Subject: robot cell for laser hardening

We supply laser stations to machine builders who equip mould and die shops. Their customers want to harden edges and guideways in-house. Please design a robot laser cell: a six-axis arm on a pedestal with a hardening head, and a wheeled cart that supplies light, water and air. We would take 150 a year.

The flange follows ISO 9409-1-80-6-M8 and carries 12 kg, head included. The wrist centre must reach 1,350 mm from the waist axis. The three main axes should turn at 150°/s or faster, and paths must repeat within 0.1 mm. We anchor with M16. Our controller has its own cabinet; its cables end in MIL-DTL-5015 plugs, shells 40 and 28.

The source gives 3 kW through a QBH fibre and measures 400 x 540 x 130 mm. We need a track at least 8 mm wide, 140 mm of free space below the head, and the temperature measured in the spot itself. Whatever faces the fumes must be renewable without dismantling the rest of the optics. Some buyers will fit a welding head later, so the arm must already bring 1.2 mm wire from a 15 kg spool.

Without its hoses, the cart must stand on a 1,200 x 800 mm pallet, roll under an 800 mm bench and weigh at most 200 kg; the whole cell, 550 kg. Supply is 400 V three-phase, 12.5 kW. One stop must end beam and motion together.

We aim to pay about €45,000 a cell, laser included, controller excluded. I understand you have machining, grinding, sheet-metal, tube and welding shops, and outside suppliers for moulding, forging, extrusion, all common kinds of casting, electronics and surface treatment.

# The design

**What the arm has to hold**

1. **Shoulder load.** With 160 mm from waist to shoulder, a 575 mm lower arm and a forearm 740 mm long, set 225 mm above the elbow, the wrist reaches 160 + 575 + √(740² + 225²) = 1,508 mm. Stretched out with the head turned outward, the payload's centre lies up to 1.35 + 0.32 = 1.67 m from the shoulder: 12 x 9.81 x 1.67 = 197 N·m. With the arm's own weight I estimate 790 N·m, still to be tested. At the 1,350 mm asked for, the payload's lever is 158 mm shorter, and about 770 N·m remain. This number rules the layout.

2. **Wrist load.** The beam stands √(188² + 160²) = 247 mm beside the flange's axis. Twist needs at most 12 x 9.81 x 0.247 = 29 N·m. For bend I take the weight 200 mm below the wrist's centre as well: a lever of 318 mm and 37 N·m, or about 42 with the wrist's own weight.

**Keeping weight off the shoulder**

3. **Spool on the turret, feeder on the elbow.** A 15 kg coil on the elbow would add about 15 x 9.81 x 0.575 = 85 N·m, and 770 + 85 = 855 N·m exceeds the shoulder reducer's 784. The turret carries the spool without loading that joint. A conduit brings the wire up.

4. **Wrist motors inside the forearm.** A motor on the twist axis is the simpler way, but its leads would have to flex through the bend joint's 270°. Its 1.75 kg would also hang about 280 mm further out and cost the shoulder 1.75 x 9.81 x 0.28 = 5 N·m. So both 400 W motors lie across the forearm. Belts lead to the wrist, and a mitre pair turns the corner to the flange.

5. **Metals.** Lower arm, elbow, forearm and wrist are A356. Iron weighs 2.7 times as much for the same volume, and the shoulder has nothing to spare. The turret is ductile iron and the base grey iron, because no joint lifts them.

**Drives**

6. Cycloidal reducers serve the main axes and strain-wave units the wrist, for low backlash. Rated torque is the lesser of the reducer's and the motor's through its gearing.

| Axis | Needs, N·m | Has, rated / peak |
|---|---|---|
| Waist | acceleration only | 490 / 1,225 |
| Shoulder | 770 at 1,350 mm, 790 at full stretch | 784 / 1,960 |
| Elbow | about 320, estimated | 403 / 1,029 |
| Roll | 42 | 95 / 281 |
| Bend | 42 | 52 / 107 |
| Twist | 29 | 33 / 73 |

At 3,000 rpm, ratios of 101 to 106 allow 170°/s or more; the drives are set to 169°/s. The waist's bearings take 1,764 N·m of tilt, so the stretched arm gets 0.4 s to reach shoulder speed. Every motor has a brake.

7. **Shoulder joint.** Twelve M10 screws on a 96 mm circle pass 1,960 N·m: 1,960 / 0.048 / 12 = 3.4 kN each, or 23 kN of clamping at a friction of 0.15. Under a bare 16 mm head that presses 217 MPa into the aluminium; 20 mm washers bring it to 105 MPa.

**Fibre outside, wires inside**

8. Arm wiring runs through the hollow waist reducer, the hollow lower arm and the roll axis. The roll axis has a cable tube that leaves 24 mm inside its end bushes, which passes four 5 mm motor leads but not the 36 mm sleeve with fibre, four water hoses, air and camera lead. A larger hollow drive would make the elbow heavier. The sleeve therefore runs outside, through an eye on a mast, sags beside the forearm and arches into the top of the head. The price is less usable roll and twist.

**The head**

9. A 33 mrad lens array before a 300 mm lens gives a square spot: 0.033 x 300 = 9.9 mm. A beam splitter below the array lets the camera look along the beam without looking through the array.

10. The optics sit in milled 6061 blocks located by spigots and sealed with O-rings. The lowest glass lies in a drawer held by two M3 screws. An air knife blows below it, and a copper shield meets the heat from the work. One water circuit cools fibre socket and collimator block, the other the focus block.

**The cart on its pallet**

11. Source and chiller are each 400 mm wide. Side by side they take 800 x 640 mm before any sheet is added, so they fit the pallet only crosswise, and the cart would be nearly twice as wide. End to end, with the source's handles and sockets and the chiller's ports, they take 26 + 540 + 14 + 640 + 10 = 1,230 mm, longer than the pallet. I stack them, chiller low. It slides in on two bars level with the side opening, and a hood leads its hot air out through the rear wall.

12. The source turns 9 kW into 3 kW of light and 6 kW of heat; the chiller is rated for 7 kW.

**Making 150 a year**

- Sand castings for the arm's bodies and covers: patterns suit this volume better than a die for each body. The hollow lower arm needs a core and couldn't be milled in one piece. Drafted outside walls have 1.5° on the bodies and 8° on the covers, with 3 mm of stock on machined faces.
- Milled 6061 for head blocks and belt case; turned C45 for shafts, trunnion and flange.
- Laser-cut and folded DC01 for the cart, mostly 1.52 mm, with 2.66 mm in the floor.
- Pedestal of 19 mm plates and a 300 mm square tube, welded, with eight M16 anchors.
- Bought: motors, reducers, belts, mitre gears, optics, source, chiller, feeder and switchgear.

**Putting it together**

1. Weld and anchor the pedestal.
2. Press the locating dowel into the waist reducer while it is loose, so that the force stays out of its bearings. Join turret, reducer and base on the bench, then bolt them down and fit the waist motor.
3. Add the shoulder reducer, lower arm and motor, then the elbow.
4. Fit forearm, roll drive and belt case, and thread the wiring while the arm is open.
5. Hang the wrist body in the fork on its bend reducer. Build both wrist cartridges on the bench, slide them in, grease, fit the two wrist motors, tension the belts and close the covers.
6. Fit flange, head, mast, feeder and spool.
7. Weld the cart; slide in source and chiller; fit the electrics, door, lid and sides.
8. Dress the sleeve and zero the axes with the gauge holes. Harden a sample only once the sleeve has a route with bends of 200 mm or more.

**Check against the brief**

- Payload 12 kg: to be tested. Out to 1,350 mm the shoulder needs an estimated 770 of its 784 N·m. At full stretch with the head turned outward it needs about 790, so 12 kg may pass there only briefly. Before release, arm and head must be weighed: above 784 N·m at 1,350 mm, lighter castings or a larger shoulder reducer are needed.
- Reach: met, 1,508 mm. Speed: met, 169°/s on each main axis.
- Repeatability: to be tested.
- Flange, anchors and plugs: met, with six M8 on 80 mm, eight 18 mm holes for M16, and sockets in shells 40 and 28.
- 3 kW through the fibre: missed, because its sleeve bends too tightly (see the weak spots).
- Track: not shown yet. The spot is 9.9 mm by calculation, but the hardened width must be measured on a sample; under 8 mm, the array needs a wider angle. Space below the head: met, 163 mm under the shield's screw.
- Temperature in the spot: provided; calibration to be tested.
- Renewable glass: met, but the focusing lens is open to the air while the drawer is out. It needs a blank drawer to shut the slot, which isn't modelled yet.
- Wire: spool for 15 kg and feeder for 0.8 to 1.6 mm provided; the conduit is tied off at the head until a welding head needs it. Feeding isn't shown: the conduit follows the sleeve's tight bends and must be rerouted with it.
- Cart size: met, 1,022 x 595 x 724 mm over nose, glands, hanger, brake pedals and switch.
- Cart mass: estimated 170 kg, to be weighed. Cell: 473 kg allowed for. The arm may come out 25 kg heavier, which still keeps it under 550 but would overload the shoulder if it sits beyond that joint.
- Supply: met for the cart alone at rated loads, 9 + 3.2 + 0.24 = 12.4 of 12.5 kW, with almost nothing to spare. The arm's motors, rated 5.8 kW together, come on top through the controller; the buyer must say whether that has its own supply.
- Common stop: provided through a two-channel relay. The main switch has an auxiliary contact for each channel, both forced open by its handle; with a single one, one stuck contact would hold both channels shut. The stop's safety level is still to be assessed.
- Price: not costed; the parts list must be priced against the €45,000. Sand castings, bought drives, three 400 W motors of one size and folded sheet serve it.

Weak spots: the sleeve bends over the head at about 65 mm, after the mast's eye and in the sag beside the forearm at about 100 mm, and in the coil on the cart at about 155 mm, while the fibre wants 200; this must be settled with the fibre's maker. Bent so tightly it can break and burn through the sleeve, so the cell mustn't be released with this route. Still to be worked out is one that keeps to bends of 200 mm or more in every pose, with the sleeve's length, the roll and twist that it leaves, and any guide on the head counted in the 12 kg. The model doesn't have it yet. With the wrist bent down, the head meets the forearm at about 90° of twist one way and 130° the other, so the controller must be set to stop the twist 10° short of either. The chiller is compact for 7 kW and needs a hot-day test.

design.py (build123d, millimetres) builds the pieces and their assembly, and ends with product, the parts list, where each made piece names the folder of its shop programs. Its other words: bodies: what moves as one, the first standing still; joins: how the copies of a body hold; joints: a tree, each at 0 in the pose drawn; couples: gears, screws, belts and cables; cables: drawn only; order: each copy with the way it comes from, and how far; show: about six seconds of the product at work; stands: false if it is held, hung or bolted down; mounted: what a wall, door or bench holds; yearly: how many are made in a year; spec: the ratings, loads, sizes and flows of such a product; drives: what moves each axis; tools: tool points with their payload. Part 1 of 7:

FILE: design.py
"""Robot laser cell: a six-axis arm on a pedestal with a hardening head, a wire feeder and the laser cart."""
import functools
import math
from bisect import bisect
from collections import namedtuple
from itertools import accumulate

from build123d import *


CUT = Mode.SUBTRACT

# ---- Axes. The arm faces -y; its motors stand out toward +x.
DECK = 530                  # top of the pedestal
PEDESTAL_TURN = 5           # pedestal and base stand this far round from the arm
TURRET_RISE = 158           # deck to the turret's underside
J2_RISE = 292               # turret's underside to the shoulder
J2_OFFSET = 160
ARM_LENGTH = 575            # shoulder to elbow
J4_OFFSET = 225             # elbow to the forearm's axis
FOREARM_LENGTH = 740        # elbow to the wrist's centre
FLANGE_DROP = 151           # wrist's centre to the tool flange
HEAD_TURN = 50
J1_LIMIT, J4_LIMIT, J5_LIMIT, J6_LIMIT = 167, 190, 135, 360  # each way
J2_RANGE = (-85, 120)       # back, forward
J3_RANGE = (-150, 80)       # up and over, down

# ---- Shop standards
DRAFT = 1.5
BLEND = 4                   # where a casting's shapes meet
STOCK = 3                   # on a casting's machined faces
FIT = 0.04                  # a spigot's play in its H7 seat
BORED = 100                 # wider seats are milled round, and are G7
PRESS = 0.02                # interference of a pressed bearing ring
SMALL_PRESS = 0.01          # the same on a shaft of 15, k5
SEAT_PLAY = 0.01            # a side, under a keyed hub
LEAD = 0.5                  # lead-in chamfer
PITCH = {3: 0.5, 4: 0.7, 5: 0.8, 6: 1, 8: 1.25, 10: 1.5, 12: 1.75, 16: 2}
TAP_DRILL = {3: 2.5, 4: 3.3, 5: 4.2, 6: 5, 8: 6.8, 10: 8.5, 12: 10.2, 16: 14}
CLEARANCE = {3: 3.4, 4: 4.5, 4.2: 4.8, 5: 5.5, 6: 6.6, 8: 9, 10: 11, 12: 13.5, 16: 17.5}
COUNTERBORE = {3: 6.5, 4: 8.2, 5: 10.5, 6: 11.5, 8: 15, 10: 18, 16: 30}
CAP_HEAD = {3: (5.5, 2.5), 4: (7, 3), 5: (8.5, 4), 6: (10, 5), 8: (13, 6), 10: (16, 8), 12: (18, 10), 16: (24, 14)}  # ISO 4762: head, key
BUTTON_HEAD = {3: (5.7, 1.65, 2), 4: (7.6, 2.2, 2.5), 4.2: (8, 3.1, 2.5), 5: (9.5, 2.75, 3), 6: (10.5, 3.3, 4),
               8: (14, 4.4, 5)}  # ISO 7380 and pan heads: head, height, key
NUT = {5: (8, 4.7), 12: (18, 10.8), 16: (24, 14.8)}  # ISO 4032: across flats, height
NUT_COLLAR = {5: (7.5, 6.2), 12: (16.9, 14.4)}  # ISO 7040: collar, whole height
WASHER = {8: (16, 8.4, 1.6), 10: (20, 10.5, 2)}  # ISO 7089: outside, bore, thickness
Key = namedtuple("Key", "wide high sunk length")
KEYS = {10: Key(3, 3, 1.8, 12), 14: Key(5, 5, 3, 14), 45: Key(5, 3, 1.9, 14)}  # DIN 6885, by shaft; the hollow shaft has the low form
GAUGE_D, GAUGE_DEPTH = 4, 4  # a hole on each side of a joint takes the two-pin gauge that zeroes it
TAPPING_PILOT = 3.3         # for ST4.2 screws in sheet
COVER_SHEET = 2.66

# ---- Bought drives, to catalogue sizes
Servo = namedtuple("Servo", "frame flange stator brake cap cap_d spigot pilot circle screw shaft shaft_l socket rear", defaults=[False])
BIG_SERVO = Servo(130, 14, 140, 50, 33, 78, 110, 5, 145, 8, 22, 55, 24)       # J1 and J2
MID_SERVO = Servo(110, 12, 102, 40, 28, 72, 95, 5, 130, 8, 19, 45, 22)        # J3
ROLL_SERVO = Servo(60, 8, 84, 36, 22, 58, 50, 3, 70, 5, 14, 30, 14)           # J4
WRIST_SERVO = ROLL_SERVO._replace(rear=True)                                  # J5 and J6, with their sockets on the back
Cycloid = namedtuple("Cycloid", "flange body carrier flange_from flange_to length circle screw count out_circle out_screw bore")
J1_GEAR = Cycloid(222, 182, 150, 31, 51, 69, 204, 8, 8, 122, 10, 56)          # hollow
J2_GEAR = Cycloid(189, 160, 134, 42, 64, 76, 174, 8, 12, 96, 10, 21)
J3_GEAR = Cycloid(159, 136, 112, 36, 54, 65, 148, 6, 12, 84, 8, 21)
OUT_SCREWS = 12
CLOCK_PIN = (6, 16)         # a dowel on the bolt circle clocks each output
CLOCK_FLOAT = 1             # its slot points at the axis, so that only the spigot centres the output
INPUT_D = 36                # hub of a reducer's input gear
SEAL_GAP = 0.2              # between a reducer's spigot and the floor that its O-ring seals on
RING_CORD, RING_GROOVE = 2, 2.8
RING_SQUEEZE = 0.4
J1_MODULE, J1_PINION_TEETH, J1_WHEEL_TEETH, J1_BACKLASH = 2, 24, 78, 0.12
J1_CENTRES = J1_MODULE * (J1_PINION_TEETH + J1_WHEEL_TEETH) / 2
PINION_HUB_D, PINION_W, PINION_SCREW_Z = 40, 20, 17
J1_WHEEL_Z, J1_WHEEL_W = 28, 18
J1_UNIT_RATIO, J2_RATIO, J3_RATIO, J4_UNIT_RATIO, J5_RATIO, J6_RATIO = 32.54, 101, 105, 50, 100, 50
# Motors: watts, rated and peak N m, top rpm, rated amperes. Reducers: rated and peak N m.
Rating = namedtuple("Rating", "watts rated peak rpm amperes")
BIG_MOTOR, MID_MOTOR = Rating(1800, 11.5, 28.7, 3000, 11), Rating(1000, 4.8, 14.3, 3000, 5.5)
SMALL_MOTOR = Rating(400, 1.27, 3.8, 6500, 2.8)
REDUCER_TORQUE = {"J1": (490, 1225), "J2": (784, 1960), "J3": (412, 1029), "J4": (99, 281), "J5": (52, 107), "J6": (33, 73)}
J1_TILT = (1764, 3528)      # N m on J1's main bearings, running and in an emergency stop; stretched out, J2 takes 0.4 s to its top speed
CYCLOID_SHARE, WAVE_SHARE = 0.8, 0.75  # what the gearing passes on, with its belt
# Hollow strain-wave unit, size 32, from the face that carries the forearm
ROLL_FLANGE_D, ROLL_FLANGE_T, ROLL_CIRCLE, ROLL_NOSE_D, ROLL_NOSE_L = 142, 24, 132, 90, 6
ROLL_SPLINE_D, ROLL_SEAT, ROLL_FIXED_CIRCLE, ROLL_PILOT_D, ROLL_PILOT_L = 110, 50, 98, 80, 6
ROLL_SHAFT_D, ROLL_BORE, ROLL_SHAFT_END = 45, 36, 86
# Strain-wave unit with an input shaft, size 20, from its output face
WAVE_OUT_D, WAVE_BODY_D, WAVE_FLANGE_D, WAVE_CAP_D = 56, 66, 90, 60
WAVE_BODY_FROM, WAVE_FLANGE_FROM, WAVE_FLANGE_TO, WAVE_CAP_TO, WAVE_SHAFT_TO = 6, 16, 28, 42, 65
WAVE_NECK_D, WAVE_CAP_STEP, WAVE_KEY_Z = 36, 34, 54
WAVE_CIRCLE, WAVE_OUT_CIRCLE, SMALL_SHAFT = 80, 32, 14
WAVE_OUT_SCREW, WAVE_OUT_COUNT, WAVE_OUT_RING = 5, 8, 47
KEY_PLAY = 0.3              # over a key's top
# HTD 3M belts, 9 wide
BELT_PITCH, BELT_W, BELT_BACK, PITCH_LINE = 3, 9, 1.2, 0.38
SMALL_TEETH, LARGE_TEETH, PULLEY_W, PULLEY_HUB = 32, 64, 13, 8
J4_BELT, J5_BELT, J6_BELT, J4_CENTRES = 405, 843, 675, 129.6
BEVEL_MODULE, BEVEL_TEETH, BEVEL_BACK, BEVEL_FRONT, BEVEL_BORE = 1.5, 20, 29, 11, 10
BEVEL_HUB_D, BEVEL_SCREW_Z = 24, 23.5
SHIM_D, SHIM_T = 16, 0.5    # DIN 988, picked to set the mitre gears' backlash
Bearing = namedtuple("Bearing", "bore outside width")
SHAFT_BEARING, SLEEVE_BEARING, CHEEK_BEARING = Bearing(15, 28, 7), Bearing(45, 58, 7), Bearing(70, 90, 10)  # 6902, 6809, 6814
CROSS_SEAL, J6_SEAL = Bearing(15, 24, 7), Bearing(18, 26, 6)  # DIN 3760 lip seals of the mitre gears' room
BEARING_FLOAT = 1           # beside a floating outer ring
BOND_GAP = 0.03             # under a ring that retaining compound holds
BUFFER_D, BUFFER_H, BUFFER_STUD = 22, 8, 10
STOP_BUFFER_D, STOP_BUSH_D, STOP_BUSH_L = 36, 22, 28  # J1's stop
HARNESS = [(12, 5), (9, -6.5)]  # power and signals to the elbow: across, and off the middle of their holes
BUSH_L, BUSH_SQUEEZE = 12, 0.6  # rubber bushes in cast walls
EARTH_STUD_L, EARTH_LUG_L = 12, 20
EARTH_D, CLIP_SIDE, CLIP_H = 4, 20, 5  # the earth wire, and its clips on each side of the door's hinge

# ---- Pedestal
PLATE = 19.05
FLOOR_SIDE, ANCHOR_LONG, ANCHOR_SHORT, ANCHOR_HOLE = 540, 235, 162, 18
COLUMN_SIDE, COLUMN_WALL, COLUMN_CORNER = 300, 8, 16
COLUMN_H = DECK - 2 * PLATE
TOP_SIDE, TOP_HOLE = 390, 200
FOOT_BOLTS = 330
FOOT_PIN, FOOT_PINS = (12, 24), [(170, -120), (-170, 120)]  # they locate the arm
FOOT_PIN_DEPTH, FOOT_PIN_FLOAT = FOOT_PIN[1] / 2 + 1, 2  # in the base; the second pin's hole is a slot that points at the first

# ---- Base, from the deck
FOOT_SIDE, FOOT_T, FOOT_SPOT = 384, 22, 2
BASE_R, BASE_H, BASE_WALL = 182, 155, 10
BASE_FLOOR = (94, 108)      # the deck that carries the reducer
BASE_PAD = (91, 110)        # its machined faces
BASE_PAD_D, BASE_DRAINS, TOOLING_D = 176, [(u * 92, v * 92) for u in (-1, 1) for v in (-1, 1)], 7
J1_SEAT = TURRET_RISE - J1_GEAR.flange_to
BOX_HALF, BOX_END, BOX_H, BOX_WINDOW = 95, 350, 130, (73, 22, 108)
TUBE_D, TUBE_BORE, TUBE_FLANGE_D, TUBE_FLANGE_T, TUBE_L = 50, 42, 76, 5, 136
TUBE_GROOVE = (12, 15)      # for its O-ring
STOP_RADIUS, STOP_HALF, STOP_TOP = 146, 10, 151
Shell = namedtuple("Shell", "at flange holes screw cutout thread nut")
POWER_SHELL = Shell((-34, 0), 69.9, 55.6, 4, 62, 63.5, 70)   # MIL-DTL-5015 shell 40
SIGNAL_SHELL = Shell((40, 14), 50.8, 39.7, 3, 42, 44.5, 50)  # MIL-DTL-5015 shell 28
SOCKET_PLATE_T, SHELL_FLANGE_T, SHELL_BACK, PLUG_LENGTH = 4.76, 4, 22, 80
J1_OUTLET, J1_DRAIN_SPOT = (0, 45), (40, -28)  # spent grease leaves under the reducer, and by a line to the socket plate
BULKHEAD_HEAD, BULKHEAD_L, ELBOW_REACH, ELBOW_AXIS = 6, 16, 13, 8  # the grease lines' fittings
J1_GAUGE_ANGLE, J1_GAUGE_GAP = -55, 20  # round from +x, and from the joint

# ---- Turret, from its underside
SKIRT_R, SKIRT_H, CROWN_H = 182, 52, 64
SKIRT_LIP = (1.5, 10)       # out, high
GUSSET, GUSSET_X = [(-231, 202, 5), (-110, 202, 5), (-110, 46, 5), (-129, 46, 5)], 107
GEAR_ROOM_D, GEAR_ROOM_H = 168, 50
GUTTER = (124, 171, 40)     # the hollow under the skirt: radii and depth
J1_PAD_CUT = (160, 156, 10)
J1_MOTOR_Z, J1_PAD_HALF, PINION_ROOM_D, PINION_FLOOR = 82, 68, 58, 24
TUBE_SEAL_D, TUBE_SEAL_W = 65, 8
J1_PLUG_SPOTS, J1_PLUG_Z = [(-58, 20), (58, 20)], 60  # grease in and out
DRUM_R, DRUM_FROM, DRUM_TO, DRUM_WALL, J2_MOTOR_X, J2_FLOOR_D = 111, -10, 95, 10, 28, 180
UPRIGHT_ROWS = [(34, 45, 150, -74, 104, 6, 0), (80, 45, 160, -72, 103, 6, 0), (125, 46, 186, -58, 100, 6, 0), (175, 48, 218, -11, 96, 6, 0), (235, 58, 245, -7, 88, 6, 0)]
TURRET_PORT, TURRET_PORT_D, TURRET_PORT_X = (-100, 98), 36, -67
TURRET_WALL = 9
CELL_BOX = (-118, 0, 40, 216, 130)  # y from, y to, z from, z to, face
CELL_WINDOW = (-59, 138, 58, 62)    # y, z, wide, high
CELL_COVER, CELL_BOX_FROM = (80, 82), 45
BOARD, BOARD_T, BOARD_CORNER, POST_L = (52, 56), 1.6, 2, 8  # the encoders' battery board
BOARD_HOLES, BOARD_DRILL, BOARD_PLUG = (22, 24), 3.2, (-13, 14)
CELL_X, CELL_HOLDER_HOLES = 3, 17  # the holder of a 2/3 A lithium cell, 17 x 33.5: its place, and between its fixing holes
TURRET_TOOLING = [(-118, 90), (-118, -90), (100, 110)]  # holes that hold it on the mill
SPOOL_PAD_X, SPOOL_PAD = 184, (-26, 50, 4, 46)
J2_STOPS, STOP_REACH, LUG_HALF = (-121.5, 156.5), 142, 13
BRACKET_T = 6.35

# ---- Lower arm, from the shoulder
ARM_PARTING, ARM_WALL, ARM_OUTSIDE = -105, 7, -139
ARM_ROWS = [(20, -100, 100, -134, -78, (9, 5), ARM_PARTING), (70, -97, 97, -135, -77, (9, 5), ARM_PARTING), (160, -87, 87, -136, -77, (9, 5), ARM_PARTING),
            (290, -80, 80, -136, -77, (9, 5), ARM_PARTING), (420, -78, 78, -135, -77, (9, 5), ARM_PARTING), (510, -81, 81, -134, -78, (9, 5), ARM_PARTING),
            (ARM_LENGTH - 15, -84, 84, -134, -79, (9, 5), ARM_PARTING)]
LOW_HUB_R, LOW_HUB_TO, SHROUD_R, SHROUD_FLOOR = 110, -13, 97, -71
GATE_PAD = (38, 112, 17)    # under the low hub: wide, from the axis, high
TOP_HUB_R, TOP_HUB_TO = 93, -75
J2_OUT_X = DRUM_FROM - J2_GEAR.flange_to
J3_OUT_X = -78
HUB_FLOOR = -93             # under the heads of the output screws
OUTLET_D, OUTLET_SUNK = 36, 6  # round the grease outlets
HUB_WINDOW, HUB_COVER_D, HUB_COVER_CIRCLE, HUB_GROMMET = 120, 146, 134, 36
HUB_DRAIN_SPOT = (42, 0)    # where the grease line ends, beside the harness
LOW_LUGS = [(-28, 128, 160, -34), (0, 120, 174, -20), (28, 128, 168, -34)]  # angle forward from the arm, from, to, end face
LUG_HOLES, LUG_THREAD = [(144,), (132, 147, 162), (150,), (121, 147), (126,)], (6, 8)  # in the end faces, from the axis; size and depth
TOP_LUGS = [(166, 112, 156, -22), (-171, 112, 140, -30)]

# ---- Elbow housing, from the elbow
ELBOW_R, ELBOW_FROM, ELBOW_TO, ELBOW_RECESS_R, J3_MOTOR_X, J3_FLOOR_D = 95, -73, 45, 84, 8, 158
J3_SEAT_X = J3_OUT_X + J3_GEAR.flange_to
NECK_HALF, ELBOW_WALL = 62, 8
NECK = [(20, -40, 20), (66, 58, 30), (-74, 168, 20), (-120, 215, 10), (-262, 215, 10), (-262, 140, 25), (-88, 6, 20)]
J3_STOPS = (81, -153)       # where the neck's stop lugs meet the buffers
STOP_LUG, STOP_LUG_X = [(-40, 0, 5), (14, 0, 4), (-16, 60, 5), (-40, 60, 5)], -60  # outward from a buffer's middle, and back from its face
BARREL_R, BARREL_FRONT, BARREL_BACK, BARREL_BORE = 85, -268, -102, 65
NOSE_BORE = 150             # shrouds the roll unit
J4_FACE = BARREL_FRONT - 2
ROLL_WALL = 14
TOP_PAD_Z, TOP_PAD_HALF, TOP_PAD = 317, 44, (-205, -106)
JUNCTION = (-226, -76, 102, 172, 90)  # y from, y to, z from, z to, face
JUNCTION_WINDOW = (88, 44)
PLUG_BLOCK = (80, 30, 34)
CASE_DEPTH, CASE_FLOOR, CASE_HALF, CASE_ENDS, CASE_SPIGOT = 40, 8, 50, (-52, 186), 4
CASE_POCKET = (-40, 180, 36)
CASE_FLOAT = 0.2            # the spigot's play: the case centres itself on the sleeve's bearing
SLEEVE_D, SLEEVE_HUB_D, SLEEVE_GRIP = 48, 56, 18
GUIDE_D, GUIDE_WALL, GUIDE_L = 32, 2, 236
GUIDE_COLLAR_D, GUIDE_COLLAR_L, GUIDE_SEAT, GUIDE_BEARING_D = 68, 12, 20, 35  # it turns with the forearm, and runs in the belt cover
ELBOW_PORT, LOOP_PORT, LOOP_PORT_D = (-135, 108), (68, 134), 28
DECK_T = 6.35
MOTOR_PLATE, PLATE_SLOTS, PLATE_TRAVEL = (96, 62, 6.35), (38, 15), 3
MOTOR_WINDOW = (65, 63)
PLUG_WINDOW, PLUG_WINDOW_Z, PLUG_WALL = (54, 44), 57, 30  # for a hand at the plugs of the other side's motor

# ---- Forearm, from the wrist's centre
FOREARM_BACK = FOREARM_LENGTH + J4_FACE
CHEEK_IN, CHEEK_OUT, CHEEK_R, FORK_DEPTH, FOREARM_WALL = 63, 106, 62, 168, 7
CHEEK_LINE = [(24, -58), (78, -30, 110), (250, 7, 320), (466, 7, 14), (466, 76, 16), (408, 99, 60), (268, 106, 110), (58, 58, 90),
              (14, 62)]  # from the round end, along the bottom and back along the top
BELLY_ROWS = [(150, -14, 40, -54, 54, 4, 0), (230, -24, 44, -66, 66, 4.5, 0), (310, -34, 46, -70, 70, 5, 0), (390, -46, 48, -70, 70, 5, 0), (455, -56, 50, -66, 66, 4, 0)]
BOSS_L, FOREARM_BORE = 26, 64
WRIST_MOTOR_Z = 55
J5_MOTOR_Y = math.sqrt(((J5_BELT - SMALL_TEETH * BELT_PITCH) / 2) ** 2 - WRIST_MOTOR_Z ** 2)
J6_MOTOR_Y = math.sqrt(((J6_BELT - SMALL_TEETH * BELT_PITCH) / 2) ** 2 - WRIST_MOTOR_Z ** 2)
PLATE_SEAT, PULLEY_X = 100, 109
COVER_FACE, COVER_BULGE, COVER_WALL, COVER_DRAFT = 128, 145, 4, 8
CHEEK_POCKET = [(66, -20, 8), (150, 6, 30), (222, 20, 8), (222, 82, 8), (66, 46, 8)]
HUMP_ROOM = [(FORK_DEPTH + 10, 10, 8), (444, 18, 8), (444, 72, 10), (385, 92, 40), (268, 96, 60), (FORK_DEPTH + 10, 76, 8)]
COVER_SPOTS = {side: [(-51, 0), (50, 49), (48, -33), (228, 85), (y, 20), (450, 23), (449, 65)] for side, y in ((1, 312), (-1, 348))}
COVER_NOTCH, COVER_BOSS = (5, 9), (7.5, 15)  # radii at the screw and at the rim
BULGE_FROM = {1: 305, -1: 215}

# ---- Wrist, from its centre
WRIST_HALF, WRIST_R, WRIST_BOTTOM = 60, 61, 90
WRIST_ROWS = [(-8, -57, 57, -53, 53, 7, 0), (45, -59, 59, -55, 55, 4.5, 0), (72, -58, 58, -56, 56, 2.6, 0), (WRIST_BOTTOM, -57, 57, -56, 56, 2.2, 0)]
J5_OUT_X, WRIST_FLOOR_X, CARTRIDGE_D = 57, 47, 46
J6_RING_D, J6_RING_H = 100, 18
SCALLOP_D, SCALLOP_DEPTH = 24, 4  # between the ring's screws
WRIST_PAD, WRIST_PAD_HALF = [(-4, 0, 59.5), (-58.5, -40, 5)], 22
J6_OUT_Z = -(WRIST_BOTTOM + J6_RING_H + WAVE_FLANGE_TO)
TRUNNION_CIRCLE, TRUNNION_END, TRUNNION_NOSE, CHEEK_BEARING_X = 58, 96, 32, 74
SPACER_L, SPACER_BORE, COLLAR_D, COUPLING_D = 5, 14.5, 18, 24
TRUNNION_GROOVE, HOUSING_GROOVE = (49, 52), (78, 81)  # for the O-rings of the two cartridges
TOOL_D, TOOL_T = 112, 25
TOOL_CIRCLE, TOOL_REGISTER, TOOL_RECESS, TOOL_RECESS_H, TOOL_DOWEL = 80, 100, 50, 6, 8  # ISO 9409-1-80-6-M8


# ---- Laser head; its front looks along -y. Heights are z.
BEAM, HEAD_RISE = (-188, -160), 6  # the head's zero, from the tool flange
HEAD_ARM_T, HEAD_ARM_W = 12, 42
ARM_SPIGOT_H, ARM_SPIGOT_BORE, ARM_THREAD = 4, 42, 15
BACK_W, BACK_T, BACK_HALF_H, BACK_TAIL, BACK_GROOVE = 108, 12, 121, (80, -200), 3
BACK_HOLES = [(u * 43, 113) for u in (-1, 1)]
BLOCK_W, BLOCK_D, FOCUS_W = 90, 70, 96
WAIST = (20, 15)            # half the flats that are left at the front and at the sides
CAP_Z, CAP_D, SOCKET_PILOT = (71, 80, 100), 68, 30
COLLIMATOR_Z, MIRROR_Z, FOCUS_Z = (-18, -10), (-148, -121), -231
OPTIC_BORE, CELL_D, CELL_H, SPLITTER_H, BLOCK_SPIGOT = 36, 42, 12, 46, (50, 3)
BLOCK_RING, SOCKET_RING, VIEW_RING, LENS_RING = 56, 38, 24, 30  # O-rings that shut the beam's room
CELL_PIN, CELL_PIN_Z = (3, 16), 3  # clocks an optic by a slot in its mount
FOCUS_GRIP = 32             # of the screws that draw focus and mirror block together
FIBRE_SOCKET_H, JACKET_H = 86, 14
HOLDER_W, HOLDER_T, HOLDER_FROM, SLEEVE_CLAMP_Z = 30, 4.76, 82, (188, 204)  # the sleeve's strain relief
BUNDLE_D, CONDUIT_D = 36, 9
ARCH = [(220, 130, 62), (163, 214, 48), (64, 268, 0), (19, 249, -45)]  # the sleeve over the head: x, z and slope
VIEW_Z, VIEW_D, VIEW_X = -42, 16, 105
LENS_SEAT_D, LENS_SEAT_H, VIEW_FLOOR = 24, 12, VIEW_Z - 10
PRISM = [(BLOCK_W / 2, -10), (135, -10, 2), (135, -45, 2), (80, -92, 2), (BLOCK_W / 2, -92)]
PRISM_HALF, PRISM_EAR, EAR_T = 22, 34, 8
LENS_TOP, C_MOUNT, C_MOUNT_PITCH = 80, 25.4, 25.4 / 32  # C-mount, 1"-32 UN
DRAWER_W, DRAWER_H, DRAWER_FRONT, GLASS_D, GLASS_T = 56, 12, (82, 17, 5), 42, 4
DRAWER_LEAD_HALF, FRONT_SCREW_Z = 22, -209
WATER_Y, WATER_X, WATER_Z, FOCUS_WATER = -27, 13.5, 32, (39, -166)
PORT_DEPTH, PLUG_L, PLUG_THREAD, PLUG_SPOT_D, UPPER_RUN = 5.6, 4, 5.6, 8, 41  # water ways
POST_D, POST_X, POST_TOP, POST_THREAD, SHIELD_Z = 10, 63, -163, 12, -286
SHIELD, SHIELD_T, SHIELD_HOLE = (-64, 75, 55), 4.76, 54
CLAMP_Z, KNIFE_Z = (-214, -186), (-264, -240)

# ---- Mast and wire feeder, from the elbow
DECK_PLATE, DECK_WINDOW = (-66, 118, -207, 82), (-50, 8, -84, 66)
MAST_D, MAST_WALL, MAST_Y, MAST_TOP, MAST_BEND, MAST_ARM, MAST_HEADING = 25, 2, -116, 828, 80, 50, -45
MAST_FOOT_T, MAST_FOOT = 6.35, (-62, 64, 440)
MAST_PLATE, MAST_PLATE_T, MAST_PLATE_LIP = (-172, 64, 414, 580), 1.9, 16
EYE_D, EYE_WALL, EYE_L = 57, 3, 24
FEEDER = (72, 108, -75, 59, 112)  # x from, x to, y from, y to, height
WIRE_Z, FEED_ROLL_D, FEED_ROLLS_Y = 402, 30, (-36, 24)

# ---- Wire spool, from the turret's underside
SPOOL_AXIS, SPOOL_X, SPOOL_D, SPOOL_W, SPOOL_BORE = (205, 196), 200, 270, 100, 52
GUARD_D, GUARD_T = 322, 2
CONDUIT_ARM, CONDUIT_ARM_T, CONDUIT_ARM_W = (10, 196), 4.76, 108  # from and to, backward over the guard
CONDUIT_SLOPE, CONDUIT_LIP, CONDUIT_SPOT, COUPLING_HOLE = 12, 26, (178, 64), 16.5

# ---- Laser cart: x from its middle, y from its front
CART_AT = (810, -330)
CART_HALF, CART_L, CART_BOTTOM, CART_TOP = 225, 930, 88, 590
SKIN, CHASSIS = 1.52, 2.66
POST_W, SIDE_WINDOW = 28, (130, 806, 110, 540)
SHELF_Z, BAY_Z, BAY_FRONT, PANEL_Y, TRAY_LIP = 402, 563, 120, 112, 22
LID_TOP, LID_RIDGE, LID_NOSE = 702, 178, (-58, 664, 640)
LID_HEM = (-2, 591)         # where the nose comes back to the cart
GRIP_W, GRIP_FROM, GRIP_BAR, GRIP_BAR_AT = 230, 170, (20, 1.5), (-47, 652)  # the pocket: wide, and down the slope; its bar: side and wall, y and z
LID_TABS, LID_TAB = (-150, 150), (40, 26)  # on the rear wall: the lid comes off only with a tool
SCREEN_AT, SCREEN, SCREEN_CUTOUT = (5, 68), (226, 160, 12), (200, 110)
BUTTONS_AT, SWITCH_AT, BUTTON_HOLE = [(179, 55), (179, 124)], (-160, 66), 22.5
DOOR, DOOR_Z, DOOR_DEPTH, DOOR_BEVELS = (418, 428), 336, 26, (62, 34)
DOOR_LATCH, HINGE_Z = (-158, -24), (180, 502)
HINGE_R, HINGE_L = 7, 25
SIDE_PANEL, PANEL_CORNER, RIM, RIM_GAP = (40, 890, 100, 556), 42, (12, 3), 0.25
VENT_FIELD, VENT_D, VENT_PITCH = (240, 720, 126, 372), 12, 18
VENT_BANDS = [((225, 274), (490, 121)), ((322, 218), (560, 356)), ((455, 141), (720, 294)), ((500, 305), (605, 228))]
CASTERS, CASTER_D = (196, 82, 850), 60
LATCH_Y = (140, 790)
HANGER = (565, 900, 600, 780, 430, 585, 84)  # front plate from, to; saddle from, to; bottom; top; depth
HANGER_SLOTS, HANGER_HOLES = [(y, 548) for y in (590, 645, 700)], [(752, 540), (824, 497)]
HOLSTER_LEDGES = [(226, 314, 470, -1, 20), (324, 402, 524, 1, 12)]  # y from, y to, z, on a lower or an upper edge, leg
SOURCE, CHILLER = (400, 540, 130), (400, 640, 250)
CHILLER_Y, SOURCE_Y = 465, 480
RAIL, RAIL_L, CHILLER_FEET = (20, 20), 436, (150, 280)  # the chiller slides in on two square bars, level with the sill
CHILLER_Z = CART_BOTTOM + CHASSIS + RAIL[1]
CHILLER_OUTLET, DUCT_HALF, DUCT_TOP, DUCT_GAP = (270, 226), 144, 358, 2  # its hot air is ducted to the rear wall
CORD_Z, CORD_CLAMP_AT = 370, (-20, 230)  # cords lie over the chiller; the mains cord is clamped on the deck
GLAND_SPOTS, GLAND_HOLE, CORD_D = [(-171, 330), (-171, 272)], 32.5, 14  # mains, and the link to the arm's controller
BUNDLE_HOLE, BAY_HOLES, SHELF_HOLES, PANEL_HOLES = 64, [(0, 60), (-150, 85)], [(0, 170), (0, 850), (174, 860)], [(0, 375), (-150, 190)]
SLEEVE_HOLE, FIBRE_Z = 45, SHELF_Z + SKIN + SOURCE[2] / 2  # the fibre leaves straight through the rear wall
LEAD_HOLE, LEAD_SPOT = 20, (110, 62)  # for the feeder's lead
VALVE_Z, VALVE_L, SWITCH_BLOCK = 520, 46, (48, 52)
SOURCE_PORTS, HEAD_PORTS = [(162, 250), (186, 250)], [(x, z) for z in (296, 326) for x in (162, 186)]  # on the chiller's back
SOURCE_HOSE_D = 16          # water hose 16 x 12
SOURCE_HOSES_AT, HEAD_HOSES_AT = [(165, 875), (161, 854)], (185, 858)  # side by side through the shelf's grommet
GRILLE_X, GRILLE_Z, GRILLE_SLOT = (-71, 71), range(122, 350, 14), (125, 11)  # the chiller's air outlet
FAN_SPOTS, FAN_SIDE = [(-100, 472), (100, 472)], 120


# ======================================================================== Sketches and features
def facing(origin, normal):
    """The plane at origin whose z is that main axis. Its (u, v) are (y, z), (x, z) or (x, y); v turns round with the normal."""
    x_dir = (0, 1, 0) if normal[0] else (1, 0, 0)
    return Plane(origin=origin, x_dir=x_dir, z_dir=normal)


PX, NX, PY, NY, PZ, NZ = (1, 0, 0), (-1, 0, 0), (0, 1, 0), (0, -1, 0), (0, 0, 1), (0, 0, -1)
UPWARD = Plane(origin=(0, 0, 0), x_dir=PZ, z_dir=PX)      # rows along z, across toward the front, drawn along x
DOWNWARD = Plane(origin=(0, 0, 0), x_dir=NZ, z_dir=PX)
BACKWARD = Plane(origin=(0, 0, 0), x_dir=PY, z_dir=PX)


def polar(r, angle):
    return r * math.cos(math.radians(angle)), r * math.sin(math.radians(angle))


def ring(d, count, start=None):
    """Spots on a bolt circle; the first lies half a step round."""
    return [polar(d / 2, (180 / count if start is None else start) + 360 * k / count) for k in range(count)]


def four(u, v, at=(0, 0)):
    return [(at[0] + a * u, at[1] + b * v) for a, b in ((1, 1), (-1, 1), (-1, -1), (1, -1))]


def wrap(circles, grow=0.0):
    """The face inside a band that runs anticlockwise round circles (u, v, r); r < 0 is a hollow corner."""
    circles = [(Vector(u, v), r + grow) for u, v, r in circles]
    runs = []
    for (a, ra), (b, rb) in zip(circles, circles[1:] + circles[:1]):
        way = math.atan2((b - a).Y, (b - a).X) - math.acos(max(-1, min(1, (ra - rb) / (b - a).length)))
        out = Vector(math.cos(way), math.sin(way))
        runs.append((a + out * ra, b + out * rb, way))
    edges = []
    for (centre, r), (_, start, before), (end, far, after) in zip(circles, runs[-1:] + runs, runs):
        if (end - start).length > 1e-6:
            half = before + ((after - before) % math.tau / 2 if r > 0 else -((before - after) % math.tau) / 2)
            edges.append(Edge.make_three_point_arc(start, centre + Vector(math.cos(half), math.sin(half)) * r, end))
        if (far - end).length > 1e-6:
            edges.append(Edge.make_line(end, far))
    return Face(Wire(edges))


def corners(points):
    """The circles that round a polygon's corners (u, v) or (u, v, r)."""
    if sum(a[0] * b[1] - a[1] * b[0] for a, b in zip(points, points[1:] + points[:1])) < 0:
        points = points[::-1]
    circles = []
    for a, p, b in zip(points[-1:] + points, points, points[1:] + points[:1]):
        here, r = Vector(*p[:2]), p[2] if len(p) > 2 else 0
        back, on = (Vector(*a[:2]) - here).normalized(), (Vector(*b[:2]) - here).normalized()
        centre = here + (back + on) * (r / abs(back.cross(on).Z)) if r else here
        circles.append((centre.X, centre.Y, r if on.cross(back).Z > 0 else -r))
    return circles


def outline(points, grow=0.0):
    return wrap(corners(points), grow)


def oblong(u0, u1, v0, v1, r=0):
    return [(u0, v0, r), (u1, v0, r), (u1, v1, r), (u0, v1, r)]


def centred(wide, high, r=0, at=(0, 0)):
    return oblong(at[0] - wide / 2, at[0] + wide / 2, at[1] - high / 2, at[1] + high / 2, r)


def disc(d, at=(0, 0)):
    return Face(Wire.make_circle(d / 2, Plane(origin=(*at, 0))))


def slot(at, travel, d):
    return wrap([(at[0] - travel / 2, at[1], d / 2), (at[0] + travel / 2, at[1], d / 2)])


def hexagon(flats):
    return outline([polar(flats / math.sqrt(3), 60 * k) for k in range(6)])


def prism(sketch, low, high, plane=Plane.XY, mode=Mode.ADD):
    """Extrudes a face, a list of faces or a polygon between two heights over the plane."""
    faces = [sketch] if isinstance(sketch, Face) else sketch if isinstance(sketch[0], Face) else [outline(sketch)]
    extrude([plane.offset(low) * face for face in faces], amount=high - low, dir=plane.z_dir, mode=mode)


def spun(profile, plane=Plane.XY):
    return plane * Solid.revolve(Plane.XZ * outline(profile), 360, Axis.Z)


def turned(profile, plane=Plane.XY, mode=Mode.ADD):
    """Revolves a profile (r, z) about the plane's z."""
    add(spun(profile, plane), mode=mode)


def stepped(steps, bore=0):
    """The profile of a stack of rounds (d, from, to)."""
    return [(bore / 2, steps[0][1]), *((d / 2, z) for d, *ends in steps for z in ends), (bore / 2, steps[-1][2])]


def seat(plane, *steps, lead=LEAD):
    """Bores (d, depth), one inside the other, down from the plane, with a lead-in at the mouth."""
    profile, top = [(0, 1), (steps[0][0] / 2 + lead, 1), (steps[0][0] / 2 + lead, 0)], -lead
    for d, depth in steps:
        profile += [(d / 2, top), (d / 2, -depth)]
        top = -depth
    turned([p for p, q in zip(profile, [None] + profile) if p != q] + [(0, top)], plane, CUT)


def pilot(d):
    """The seat for a bought unit's spigot."""
    return d + FIT if d > BORED else d


def on(plane, spot):
    return Plane(origin=plane.from_local_coords((*spot, 0)), x_dir=plane.x_dir, z_dir=plane.z_dir)


def drilled(plane, spots, d, depth, above=0, point=False):
    """Holes down from the plane; a blind one ends in the drill's point."""
    profile = [(0, above), (d / 2, above), (d / 2, -depth), (0, -depth - 0.3 * d * point)]
    add([spun(profile, on(plane, spot)) for spot in spots], mode=CUT)


def tapped(plane, spots, d, depth, above=0):
    """Blind threads at the major diameter, over their tap-drill holes."""
    core, floor = TAP_DRILL[d] / 2, depth + 2.5 * PITCH[d]
    profile = [(0, above), (d / 2, above), (d / 2, -depth), (core, -depth), (core, -floor), (0, -floor - 0.6 * core)]
    add([spun(profile, on(plane, spot)) for spot in spots], mode=CUT)


def reamed(plane, spots, d, depth):
    """Blind dowel holes, over their drilled ends."""
    drilled(plane, spots, d, depth)
    drilled(plane, spots, d - 0.2, depth + 1, point=True)


def gauge_holes(planes):
    for plane in planes:
        drilled(plane, [(0, 0)], GAUGE_D, GAUGE_DEPTH, above=2, point=True)


def key_outline(d, z, longer=0):
    """A round-ended key, or its slot, on a shaft along z; drawn on Plane.YZ. With longer, the slot runs out at that end."""
    key = KEYS[d]
    reach = (key.length - key.wide) / 2
    return wrap([(0, z - reach + min(longer, 0), key.wide / 2), (0, z + reach + max(longer, 0), key.wide / 2)])


def key_top(d):
    return d / 2 - KEYS[d].sunk + KEYS[d].high


def shaft_key(d, z):
    prism(key_outline(d, z), d / 2 - KEYS[d].sunk, key_top(d), Plane.YZ)


def key_seat(d, z):
    prism(key_outline(d, z), d / 2 - KEYS[d].sunk, d, Plane.YZ, CUT)


def keyed_bore(d, low, high):
    prism([disc(d), outline(oblong(0, key_top(d) + KEY_PLAY, -KEYS[d].wide / 2, KEYS[d].wide / 2))], low, high, mode=CUT)


def beside_key(r, z):
    """Where a hub's set screw enters, a quarter turn from its key."""
    return facing((0, r, z), PY)


def drafted(circles, low, high, plane=Plane.YZ, edge=0, grow=0.0, draft=DRAFT):
    """A cast block on the outline that wraps the circles: widest at the plane, its end edges rounded."""
    slope = math.tan(math.radians(draft))
    levels = [h for h in (low,) if h] + [0] + [h for h in (high,) if h]
    block = Solid.make_loft([Pos(0, 0, h) * wrap(circles, grow - abs(h) * slope).outer_wire() for h in levels], ruled=True)
    if edge:
        block = block.fillet(edge, [e for e in block.edges() if any(h and abs(e.bounding_box().min.Z - h) + e.bounding_box().size.Z < 1e-3 for h in levels)])
    return plane * block


def lean(length):
    return abs(length) * math.tan(math.radians(DRAFT))


def drum(r, low, high, plane, edge=0):
    """A cast round, widest at the plane."""
    return spun([(0, low), (r - lean(low), low, edge if low else 0), *([(r, 0)] if low and high else []), (r - lean(high), high, edge if high else 0), (0, high)], plane)


def section(x, y0, y1, z0, z1, n, mid, slope):
    y, half, edges = (y0 + y1) / 2, (y1 - y0) / 2, []
    for high, power in zip((z1 - mid, z0 - mid), n):
        inward = min(slope * abs(high), 0.6 * half)
        turns = [k * math.pi / 400 for k in range(401)]
        rise = [abs(math.sin(t)) ** (2 / power) if 0 < k < 400 else 0 for k, t in enumerate(turns)]
        fine = [Vector(x, y + (half - inward * r) * math.copysign(abs(math.cos(t)) ** (2 / power), math.cos(t)), mid + high * r) for t, r in zip(turns, rise)]
        run = [0, *accumulate((b - a).length for a, b in zip(fine, fine[1:]))]
        spots = [(bisect(run, s := run[-1] * k / 20) - 1, s) for k in range(1, 20)]
        points = [fine[0], *(fine[i] + (fine[i + 1] - fine[i]) * ((s - run[i]) / (run[i + 1] - run[i])) for i, s in spots), fine[-1]]
        ways = [Vector(0, -inward, way * high).normalized() * (run[-1] / 20) for way in (1, -1)]
        edges.append(Edge.make_spline(points, ways, parameters=list(range(21)), scale=False))
    return Wire(edges)


def even(rows, count=12):
    """Rows at even steps, on curves that pass through the given ones without overshoot."""
    flat = [(*r[:5], *(r[5] if isinstance(r[5], tuple) else (r[5], r[5])), r[6]) for r in rows]
    steps = [b[0] - a[0] for a, b in zip(flat, flat[1:])]
    rates = [[(v - u) / h for u, v in zip(a, b)] for a, b, h in zip(flat, flat[1:], steps)]
    slopes = [rates[0], *([2 * p * q / (p + q) if p * q > 0 else 0 for p, q in zip(a, b)] for a, b in zip(rates, rates[1:])), rates[-1]]
    out = []
    for i in range(count):
        s, k = i * sum(steps) / (count - 1), 0
        while k < len(steps) - 1 and s > steps[k]:
            s, k = s - steps[k], k + 1
        t, h = s / steps[k], steps[k]
        r = [(1 + 2 * t) * (1 - t) ** 2 * a + t * (1 - t) ** 2 * h * p + t * t * (3 - 2 * t) * b + t * t * (t - 1) * h * q
             for a, b, p, q in zip(flat[k], flat[k + 1], slopes[k], slopes[k + 1])]
        out.append((*r[:5], (r[5], r[6]), r[7]))
    return out


def flowing(rows, at, wall=0.0):
    """A smooth cast body along the plane's x through rows (x, y0, y1, z0, z1, n, mid); with wall, the room inside it."""
    rows = [(x, y0 + wall, y1 - wall, z0 + wall, z1 - wall, n, mid) for x, y0, y1, z0, z1, n, mid in even(rows)]
    return Solid.make_loft([at * section(*row, lean(1.3)) for row in rows])


def involute(module, teeth, backlash):
    """A spur gear's face, with a tooth on +u."""
    pitch = module * teeth / 2
    base, tip, root = pitch * math.cos(math.radians(20)), pitch + module, pitch - 1.25 * module
    roll = lambda r: math.degrees(math.tan(a := math.acos(min(1, base / r))) - a)
    half = lambda r: math.degrees((math.pi * module - 2 * backlash) / (4 * pitch)) + roll(pitch) - roll(r)
    low, edges = max(base, root), []
    for k in range(teeth):
        flank = lambda r, side, tooth=k: Vector(*polar(r, 360 * tooth / teeth + side * half(r)))
        edges += [Edge.make_three_point_arc(*(flank(r, -1) for r in (low, (low + tip) / 2, tip))),
                  Edge.make_three_point_arc(flank(tip, -1), flank(tip, 0), flank(tip, 1)),
                  Edge.make_three_point_arc(*(flank(r, 1) for r in (tip, (low + tip) / 2, low))),
                  Edge.make_three_point_arc(flank(root, 1), Vector(*polar(root, 360 * (k + 0.5) / teeth)), flank(root, -1, k + 1))]
        if low > root:
            edges += [Edge.make_line(flank(root, side), flank(low, side)) for side in (1, -1)]
    return Face(Wire.combine(edges)[0])


def bent(points, t, r=None):
    """The section of a sheet that is folded along a line of corners and lies to the left of it."""
    r, line = r or t, [Vector(*p) for p in points]
    ways = [(b - a).normalized() for a, b in zip(line, line[1:])]
    near, far = [], []
    for p, a, b in zip(line, ways[:1] + ways, ways + ways[-1:]):
        turn = a.cross(b).Z
        q = p + Vector(-(a + b).Y, (a + b).X) * (t / (1 + a.dot(b)))
        radii = (0, 0) if abs(turn) < 1e-9 else (r + t, r) if turn > 0 else (r, r + t)
        near.append((p.X, p.Y, radii[0]))
        far.append((q.X, q.Y, radii[1]))
    return outline(near + far[::-1])


def flange(place, reach, span, t, angle, leg, flare=0):
    """Folds a leg up from a sheet's edge, reach along x from place; a flared leg meets its neighbours in a mitre."""
    edge = place * Pos(reach, 0, 2 * t)
    add(edge * Solid.revolve(Plane.YZ * outline(oblong(-span / 2, span / 2, -2 * t, -t)), angle, Axis((0, 0, 0), NY)))
    prism([(0, -span / 2), (leg, -span / 2 - flare), (leg, span / 2 + flare), (0, span / 2)], -2 * t, -t, Plane(edge * Rot(0, -angle, 0)))


def tray(plane, wide, high, t, leg):
    """A sheet with its underside on the plane and four flanges folded up; wide and high are its flat floor."""
    prism(centred(wide, high), 0, t, plane)
    for turn, reach, span in ((0, wide, high), (90, high, wide), (180, wide, high), (270, high, wide)):
        flange(plane.location * Rot(0, 0, turn), reach / 2, span, t, 90, leg)


class Screws:
    """Equal screws whose heads, or washers, bear on the plane; they clamp grip, and their thread starts there."""

    def __init__(self, d, length, plane, spots, grip, standard="ISO4762", washers=False):
        self.d, self.length, self.plane, self.spots, self.grip, self.standard = d, length, plane, spots, grip, standard
        self.lift, self.seat_d = (WASHER[d][2], WASHER[d][0] + 1) if washers else (0, COUNTERBORE.get(d))
        self.depth = math.ceil(length - grip + 2 * PITCH.get(d, 0))
        self.bought = f"TAPPING {d}x{length}" if standard == "TAPPING" else f"{standard} M{d}x{length}"

    def clear(self, sunk=0):
        drilled(self.plane, self.spots, CLEARANCE[self.d], self.grip)
        if sunk:
            drilled(self.plane, self.spots, self.seat_d, 0, above=sunk)

    def tap(self, through=0):
        start = self.plane.offset(-self.grip)
        if through:
            drilled(start, self.spots, TAPPING_PILOT if self.standard == "TAPPING" else self.d, through)
        else:
            tapped(start, self.spots, self.d, self.depth)

    def copies(self, frame):
        return [frame * on(self.plane.offset(self.lift), spot).location * make_screw(self.standard, self.d, self.length) for spot in self.spots]

    def washers(self, frame):
        return [frame * on(self.plane, spot).location * make_tube(*WASHER[self.d]) for spot in self.spots]


# ======================================================================== Where the drives sit, in their links' frames
CHEEK = [(0, 0, CHEEK_R), *corners(CHEEK_LINE)[1:-1]]
SHOULDER = facing((0, -J2_OFFSET, J2_RISE), PX)           # turret: on the J2 axis
ELBOW_END = facing((0, 0, ARM_LENGTH), PX)                # lower arm: on the J3 axis
ROLL = facing((0, 0, J4_OFFSET), PY)                      # elbow: on the J4 axis, z backward
CASE = ROLL.offset(BARREL_BACK)                           # elbow: under the belt case
J4_MOTOR = on(CASE.offset(CASE_FLOOR), (J4_CENTRES, 0))
WRIST_MOTOR = {1: facing((PLATE_SEAT, J5_MOTOR_Y, WRIST_MOTOR_Z), PX), -1: facing((-PLATE_SEAT, J6_MOTOR_Y, WRIST_MOTOR_Z), NX)}
JUNCTION_FACE = facing((JUNCTION[4], sum(JUNCTION[:2]) / 2, sum(JUNCTION[2:4]) / 2), PX)
CELL_FACE = facing((CELL_BOX[4], *CELL_WINDOW[:2]), PX)
TURRET_INLET = facing((10, -45, 132), PY)
SOCKET_FACE = facing((0, BOX_END, sum(BOX_WINDOW[1:]) / 2), PY)

def back(plane, height=0):
    """The plane that looks the other way, at that height over this one."""
    return Plane(origin=plane.offset(height).origin, x_dir=plane.x_dir, z_dir=-plane.z_dir)


def lug_plane(axis, angle, x=0):
    """On a joint's axis, with u toward a lug that stands at that angle forward of the top."""
    return Plane(origin=(x, axis.origin.Y, axis.origin.Z), x_dir=(0, *polar(1, 90 + angle)), z_dir=PX)


def buffer_plane(lug, reach, side, height):
    """On a lug's drafted flank."""
    out = lug.y_dir * side * math.cos(math.radians(DRAFT)) + lug.z_dir * math.copysign(math.sin(math.radians(DRAFT)), height)
    return Plane(origin=lug.from_local_coords((reach, side * (LUG_HALF + 1 - lean(height)), height)), x_dir=lug.x_dir, z_dir=out)


TURRET_LUGS = [lug_plane(SHOULDER, a + math.copysign(math.degrees((LUG_HALF + BUFFER_H) / STOP_REACH), a)) for a in J2_STOPS]
J2_BUFFERS = [buffer_plane(lug, STOP_REACH, side, -44) for lug, side in zip(TURRET_LUGS, (1, -1))]
J3_BUFFERS = [buffer_plane(lug_plane(ELBOW_END, a, ARM_PARTING), (r0 + r1) / 2, side, 58) for (a, r0, r1, _), side in zip(TOP_LUGS, (-1, 1))]
J2_PLUGS = [Plane(origin=lug_plane(SHOULDER, a, 15).from_local_coords((DRUM_R - 0.3, 0, 0)), x_dir=PX, z_dir=lug_plane(SHOULDER, a).x_dir) for a in (-60, 120)]
J3_PLUGS = [Plane(origin=lug_plane(Plane.YZ, a, -3).from_local_coords((ELBOW_R + 1, 0, 0)), x_dir=PX, z_dir=lug_plane(Plane.YZ, a).x_dir) for a in (-90, 150)]
GREASE_THREAD, J2_GREASE_RUN, J3_GREASE_RUN = 12, DRUM_R - BIG_SERVO.spigot / 2 + 2, ELBOW_R - MID_SERVO.spigot / 2 + 3
LUG_ENDS = [(lug_plane(axis, angle, face), [(r, 0) for r in holes])
            for (axis, (angle, _, _, face)), holes in zip([(Plane.YZ, lug) for lug in LOW_LUGS] + [(ELBOW_END, lug) for lug in TOP_LUGS], LUG_HOLES)]
OUTLETS = [Plane.YZ.offset(J2_OUT_X - OUTLET_SUNK), ELBOW_END.offset(J3_OUT_X - OUTLET_SUNK)]
ELBOW_PORT_FACE, LOOP_PORT_FACE = facing((-NECK_HALF, *ELBOW_PORT), NX), facing((LOOP_PORT[0], JUNCTION[1], LOOP_PORT[1]), PY)
PLATE_POCKET = centred(MOTOR_PLATE[0] + 6, MOTOR_PLATE[1] + 2, 8)
PLUG_WINDOWS = {side: facing((side * CHEEK_OUT, WRIST_MOTOR[-side].origin.Y, PLUG_WINDOW_Z), (side, 0, 0)) for side in (1, -1)}
WRIST_PLUGS, WRIST_GREASE_RUN = [facing((0, 0, WRIST_R), PZ), facing((0, 58.5, -55), PY)], 20  # grease in and out
CLOCK_FACES = {"J1": on(Plane.XY.offset(J1_SEAT), (J1_GEAR.out_circle / 2, 0)), "J2": on(Plane.YZ.offset(J2_OUT_X), (J2_GEAR.out_circle / 2, 0)),
               "J3": on(ELBOW_END.offset(J3_OUT_X), (J3_GEAR.out_circle / 2, 0))}
CLOCK_DEPTH, CLOCK_SLOT = CLOCK_PIN[1] / 2 + 0.5, slot((0, 0), CLOCK_FLOAT, CLOCK_PIN[0])
FOOT_PIN_FACES = [Plane(origin=(*spot, 0), x_dir=(*spot, 0), z_dir=NZ) for spot in FOOT_PINS]
FOOT_PIN_SLOT = slot((0, 0), FOOT_PIN_FLOAT, FOOT_PIN[0])


def on_round(r, angle, z):
    """On a round about z, looking out."""
    return Plane(origin=(*polar(r, angle), z), x_dir=PZ, z_dir=(*polar(1, angle), 0))


# Each link's holes for the zero gauge
GAUGES = {"Base": [on_round(BASE_R - lean(BASE_H - J1_GAUGE_GAP - FOOT_T - 6), J1_GAUGE_ANGLE, BASE_H - J1_GAUGE_GAP)],
          "Turret": [on_round(SKIRT_R, J1_GAUGE_ANGLE, J1_GAUGE_GAP), facing((0, -J2_OFFSET - DRUM_R, J2_RISE), NY)],
          "Lower arm": [facing((-22, lean(-22 - ARM_PARTING) + 2.5 - LOW_HUB_R, 0), NY), facing((-83, TOP_HUB_R - lean(-83 - ARM_PARTING), ARM_LENGTH), PY)],
          "Elbow housing": [facing((-65, ELBOW_R + 1 - lean(65), 0), PY), facing((0, BARREL_FRONT + 8, J4_OFFSET + BARREL_R - 0.5), PZ)],
          "Forearm": [facing((0, FOREARM_BACK - 8, BARREL_R - 1.5), PZ), facing((70, -CHEEK_R - lean(CHEEK_OUT - 70), 0), NY)],
          "Wrist body": [facing((42, lean(42) - WRIST_R, 0), NY)],
          "J6 housing": [on_round(J6_RING_D / 2, 67.5, WRIST_BOTTOM + J6_RING_H / 2)], "Tool flange": [on_round(TOOL_D / 2, -67.5, 16)]}

FOOT_SCREWS = Screws(16, 60, Plane.XY.offset(FOOT_T - FOOT_SPOT), four(FOOT_BOLTS / 2, FOOT_BOLTS / 2), FOOT_T - FOOT_SPOT)
J1_OUT_SCREWS = Screws(10, 30, back(Plane.XY, BASE_PAD[0]), ring(J1_GEAR.out_circle, OUT_SCREWS), J1_SEAT - BASE_PAD[0])
TUBE_SCREWS = Screws(5, 12, back(Plane.XY, BASE_PAD[0] - TUBE_FLANGE_T), ring(64, 4), TUBE_FLANGE_T)
SOCKET_PLATE_SCREWS = Screws(4, 12, SOCKET_FACE.offset(SOCKET_PLATE_T), four(82, 52), SOCKET_PLATE_T, "ISO7380")
J1_CASE_SCREWS = Screws(8, 35, back(Plane.XY, J1_GEAR.flange_from - J1_GEAR.flange_to), ring(J1_GEAR.circle, J1_GEAR.count), J1_GEAR.flange_to - J1_GEAR.flange_from)
J1_STOP_SCREW = Screws(16, 50, back(Plane.XY, -STOP_BUSH_L), [(0, STOP_RADIUS)], STOP_BUSH_L)
J1_MOTOR_SCREWS = Screws(8, 25, facing((0, J1_CENTRES, J1_MOTOR_Z + BIG_SERVO.flange), PZ), ring(BIG_SERVO.circle, 4), BIG_SERVO.flange)
J2_CASE_SCREWS = Screws(8, 35, back(SHOULDER, J2_OUT_X + J2_GEAR.flange_from), ring(J2_GEAR.circle, J2_GEAR.count), J2_GEAR.flange_to - J2_GEAR.flange_from)
J2_MOTOR_SCREWS = Screws(8, 25, SHOULDER.offset(J2_MOTOR_X + BIG_SERVO.flange), ring(BIG_SERVO.circle, 4), BIG_SERVO.flange)
CELL_COVER_SCREWS = Screws(4, 10, CELL_FACE.offset(COVER_SHEET), four(35, 36), COVER_SHEET, "ISO7380")
SPOOL_BRACKET_SCREWS = Screws(8, 20, facing((SPOOL_PAD_X + BRACKET_T, 12, 25), PX), [(-22, 0), (0, 0), (22, 0)], BRACKET_T)
J2_OUT_SCREWS = Screws(10, 35, back(Plane.YZ, HUB_FLOOR), ring(J2_GEAR.out_circle, OUT_SCREWS), J2_OUT_X - HUB_FLOOR, washers=True)
J3_OUT_SCREWS = Screws(8, 30, back(ELBOW_END, HUB_FLOOR), ring(J3_GEAR.out_circle, OUT_SCREWS), J3_OUT_X - HUB_FLOOR, washers=True)
HUB_COVER_SCREWS = Screws(4, 10, back(Plane.YZ, ARM_OUTSIDE - COVER_SHEET), [(u, v - z) for z in (0, ARM_LENGTH) for u, v in ring(HUB_COVER_CIRCLE, 4)], COVER_SHEET,
                          "ISO7380")
J3_CASE_SCREWS = Screws(6, 30, back(Plane.YZ, J3_OUT_X + J3_GEAR.flange_from), ring(J3_GEAR.circle, J3_GEAR.count), J3_GEAR.flange_to - J3_GEAR.flange_from)
J3_MOTOR_SCREWS = Screws(8, 22, Plane.YZ.offset(J3_MOTOR_X + MID_SERVO.flange), ring(MID_SERVO.circle, 4), MID_SERVO.flange)
J4_FIXED_SCREWS = Screws(5, 25, ROLL.offset(J4_FACE + ROLL_SEAT + ROLL_WALL), ring(ROLL_FIXED_CIRCLE, 8), ROLL_WALL)
CASE_SCREWS = Screws(5, 20, CASE.offset(CASE_FLOOR), [polar(75, a) for a in (50, 130, 180, 230, 310)], CASE_FLOOR)
JUNCTION_SCREWS = Screws(4, 10, JUNCTION_FACE.offset(COVER_SHEET), four(64, 20), COVER_SHEET, "ISO7380")
DECK_SCREWS = Screws(8, 20, facing((0, sum(TOP_PAD) / 2, TOP_PAD_Z + DECK_T), PZ), four(31, 37), DECK_T)
J4_OUT_SCREWS = Screws(5, 35, facing((0, FOREARM_BACK + ROLL_FLANGE_T, 0), PY), ring(ROLL_CIRCLE, 8), ROLL_FLANGE_T)
J5_CASE_SCREWS = Screws(4, 20, Plane.YZ.offset(J5_OUT_X + WAVE_FLANGE_TO), ring(WAVE_CIRCLE, 8), WAVE_FLANGE_TO - WAVE_FLANGE_FROM)
J5_OUT_SCREWS = Screws(WAVE_OUT_SCREW, 18, back(Plane.YZ, WRIST_FLOOR_X), ring(WAVE_OUT_CIRCLE, WAVE_OUT_COUNT), J5_OUT_X - WRIST_FLOOR_X)
TRUNNION_SCREWS = Screws(4, 40, back(Plane.YZ, 5 - TRUNNION_END), ring(TRUNNION_CIRCLE, 4), TRUNNION_END - 5 - WRIST_HALF)
J6_CASE_SCREWS = Screws(4, 40, back(Plane.XY, J6_OUT_Z + WAVE_FLANGE_FROM), ring(WAVE_CIRCLE, 8), -J6_OUT_Z - WAVE_FLANGE_FROM - WRIST_BOTTOM)
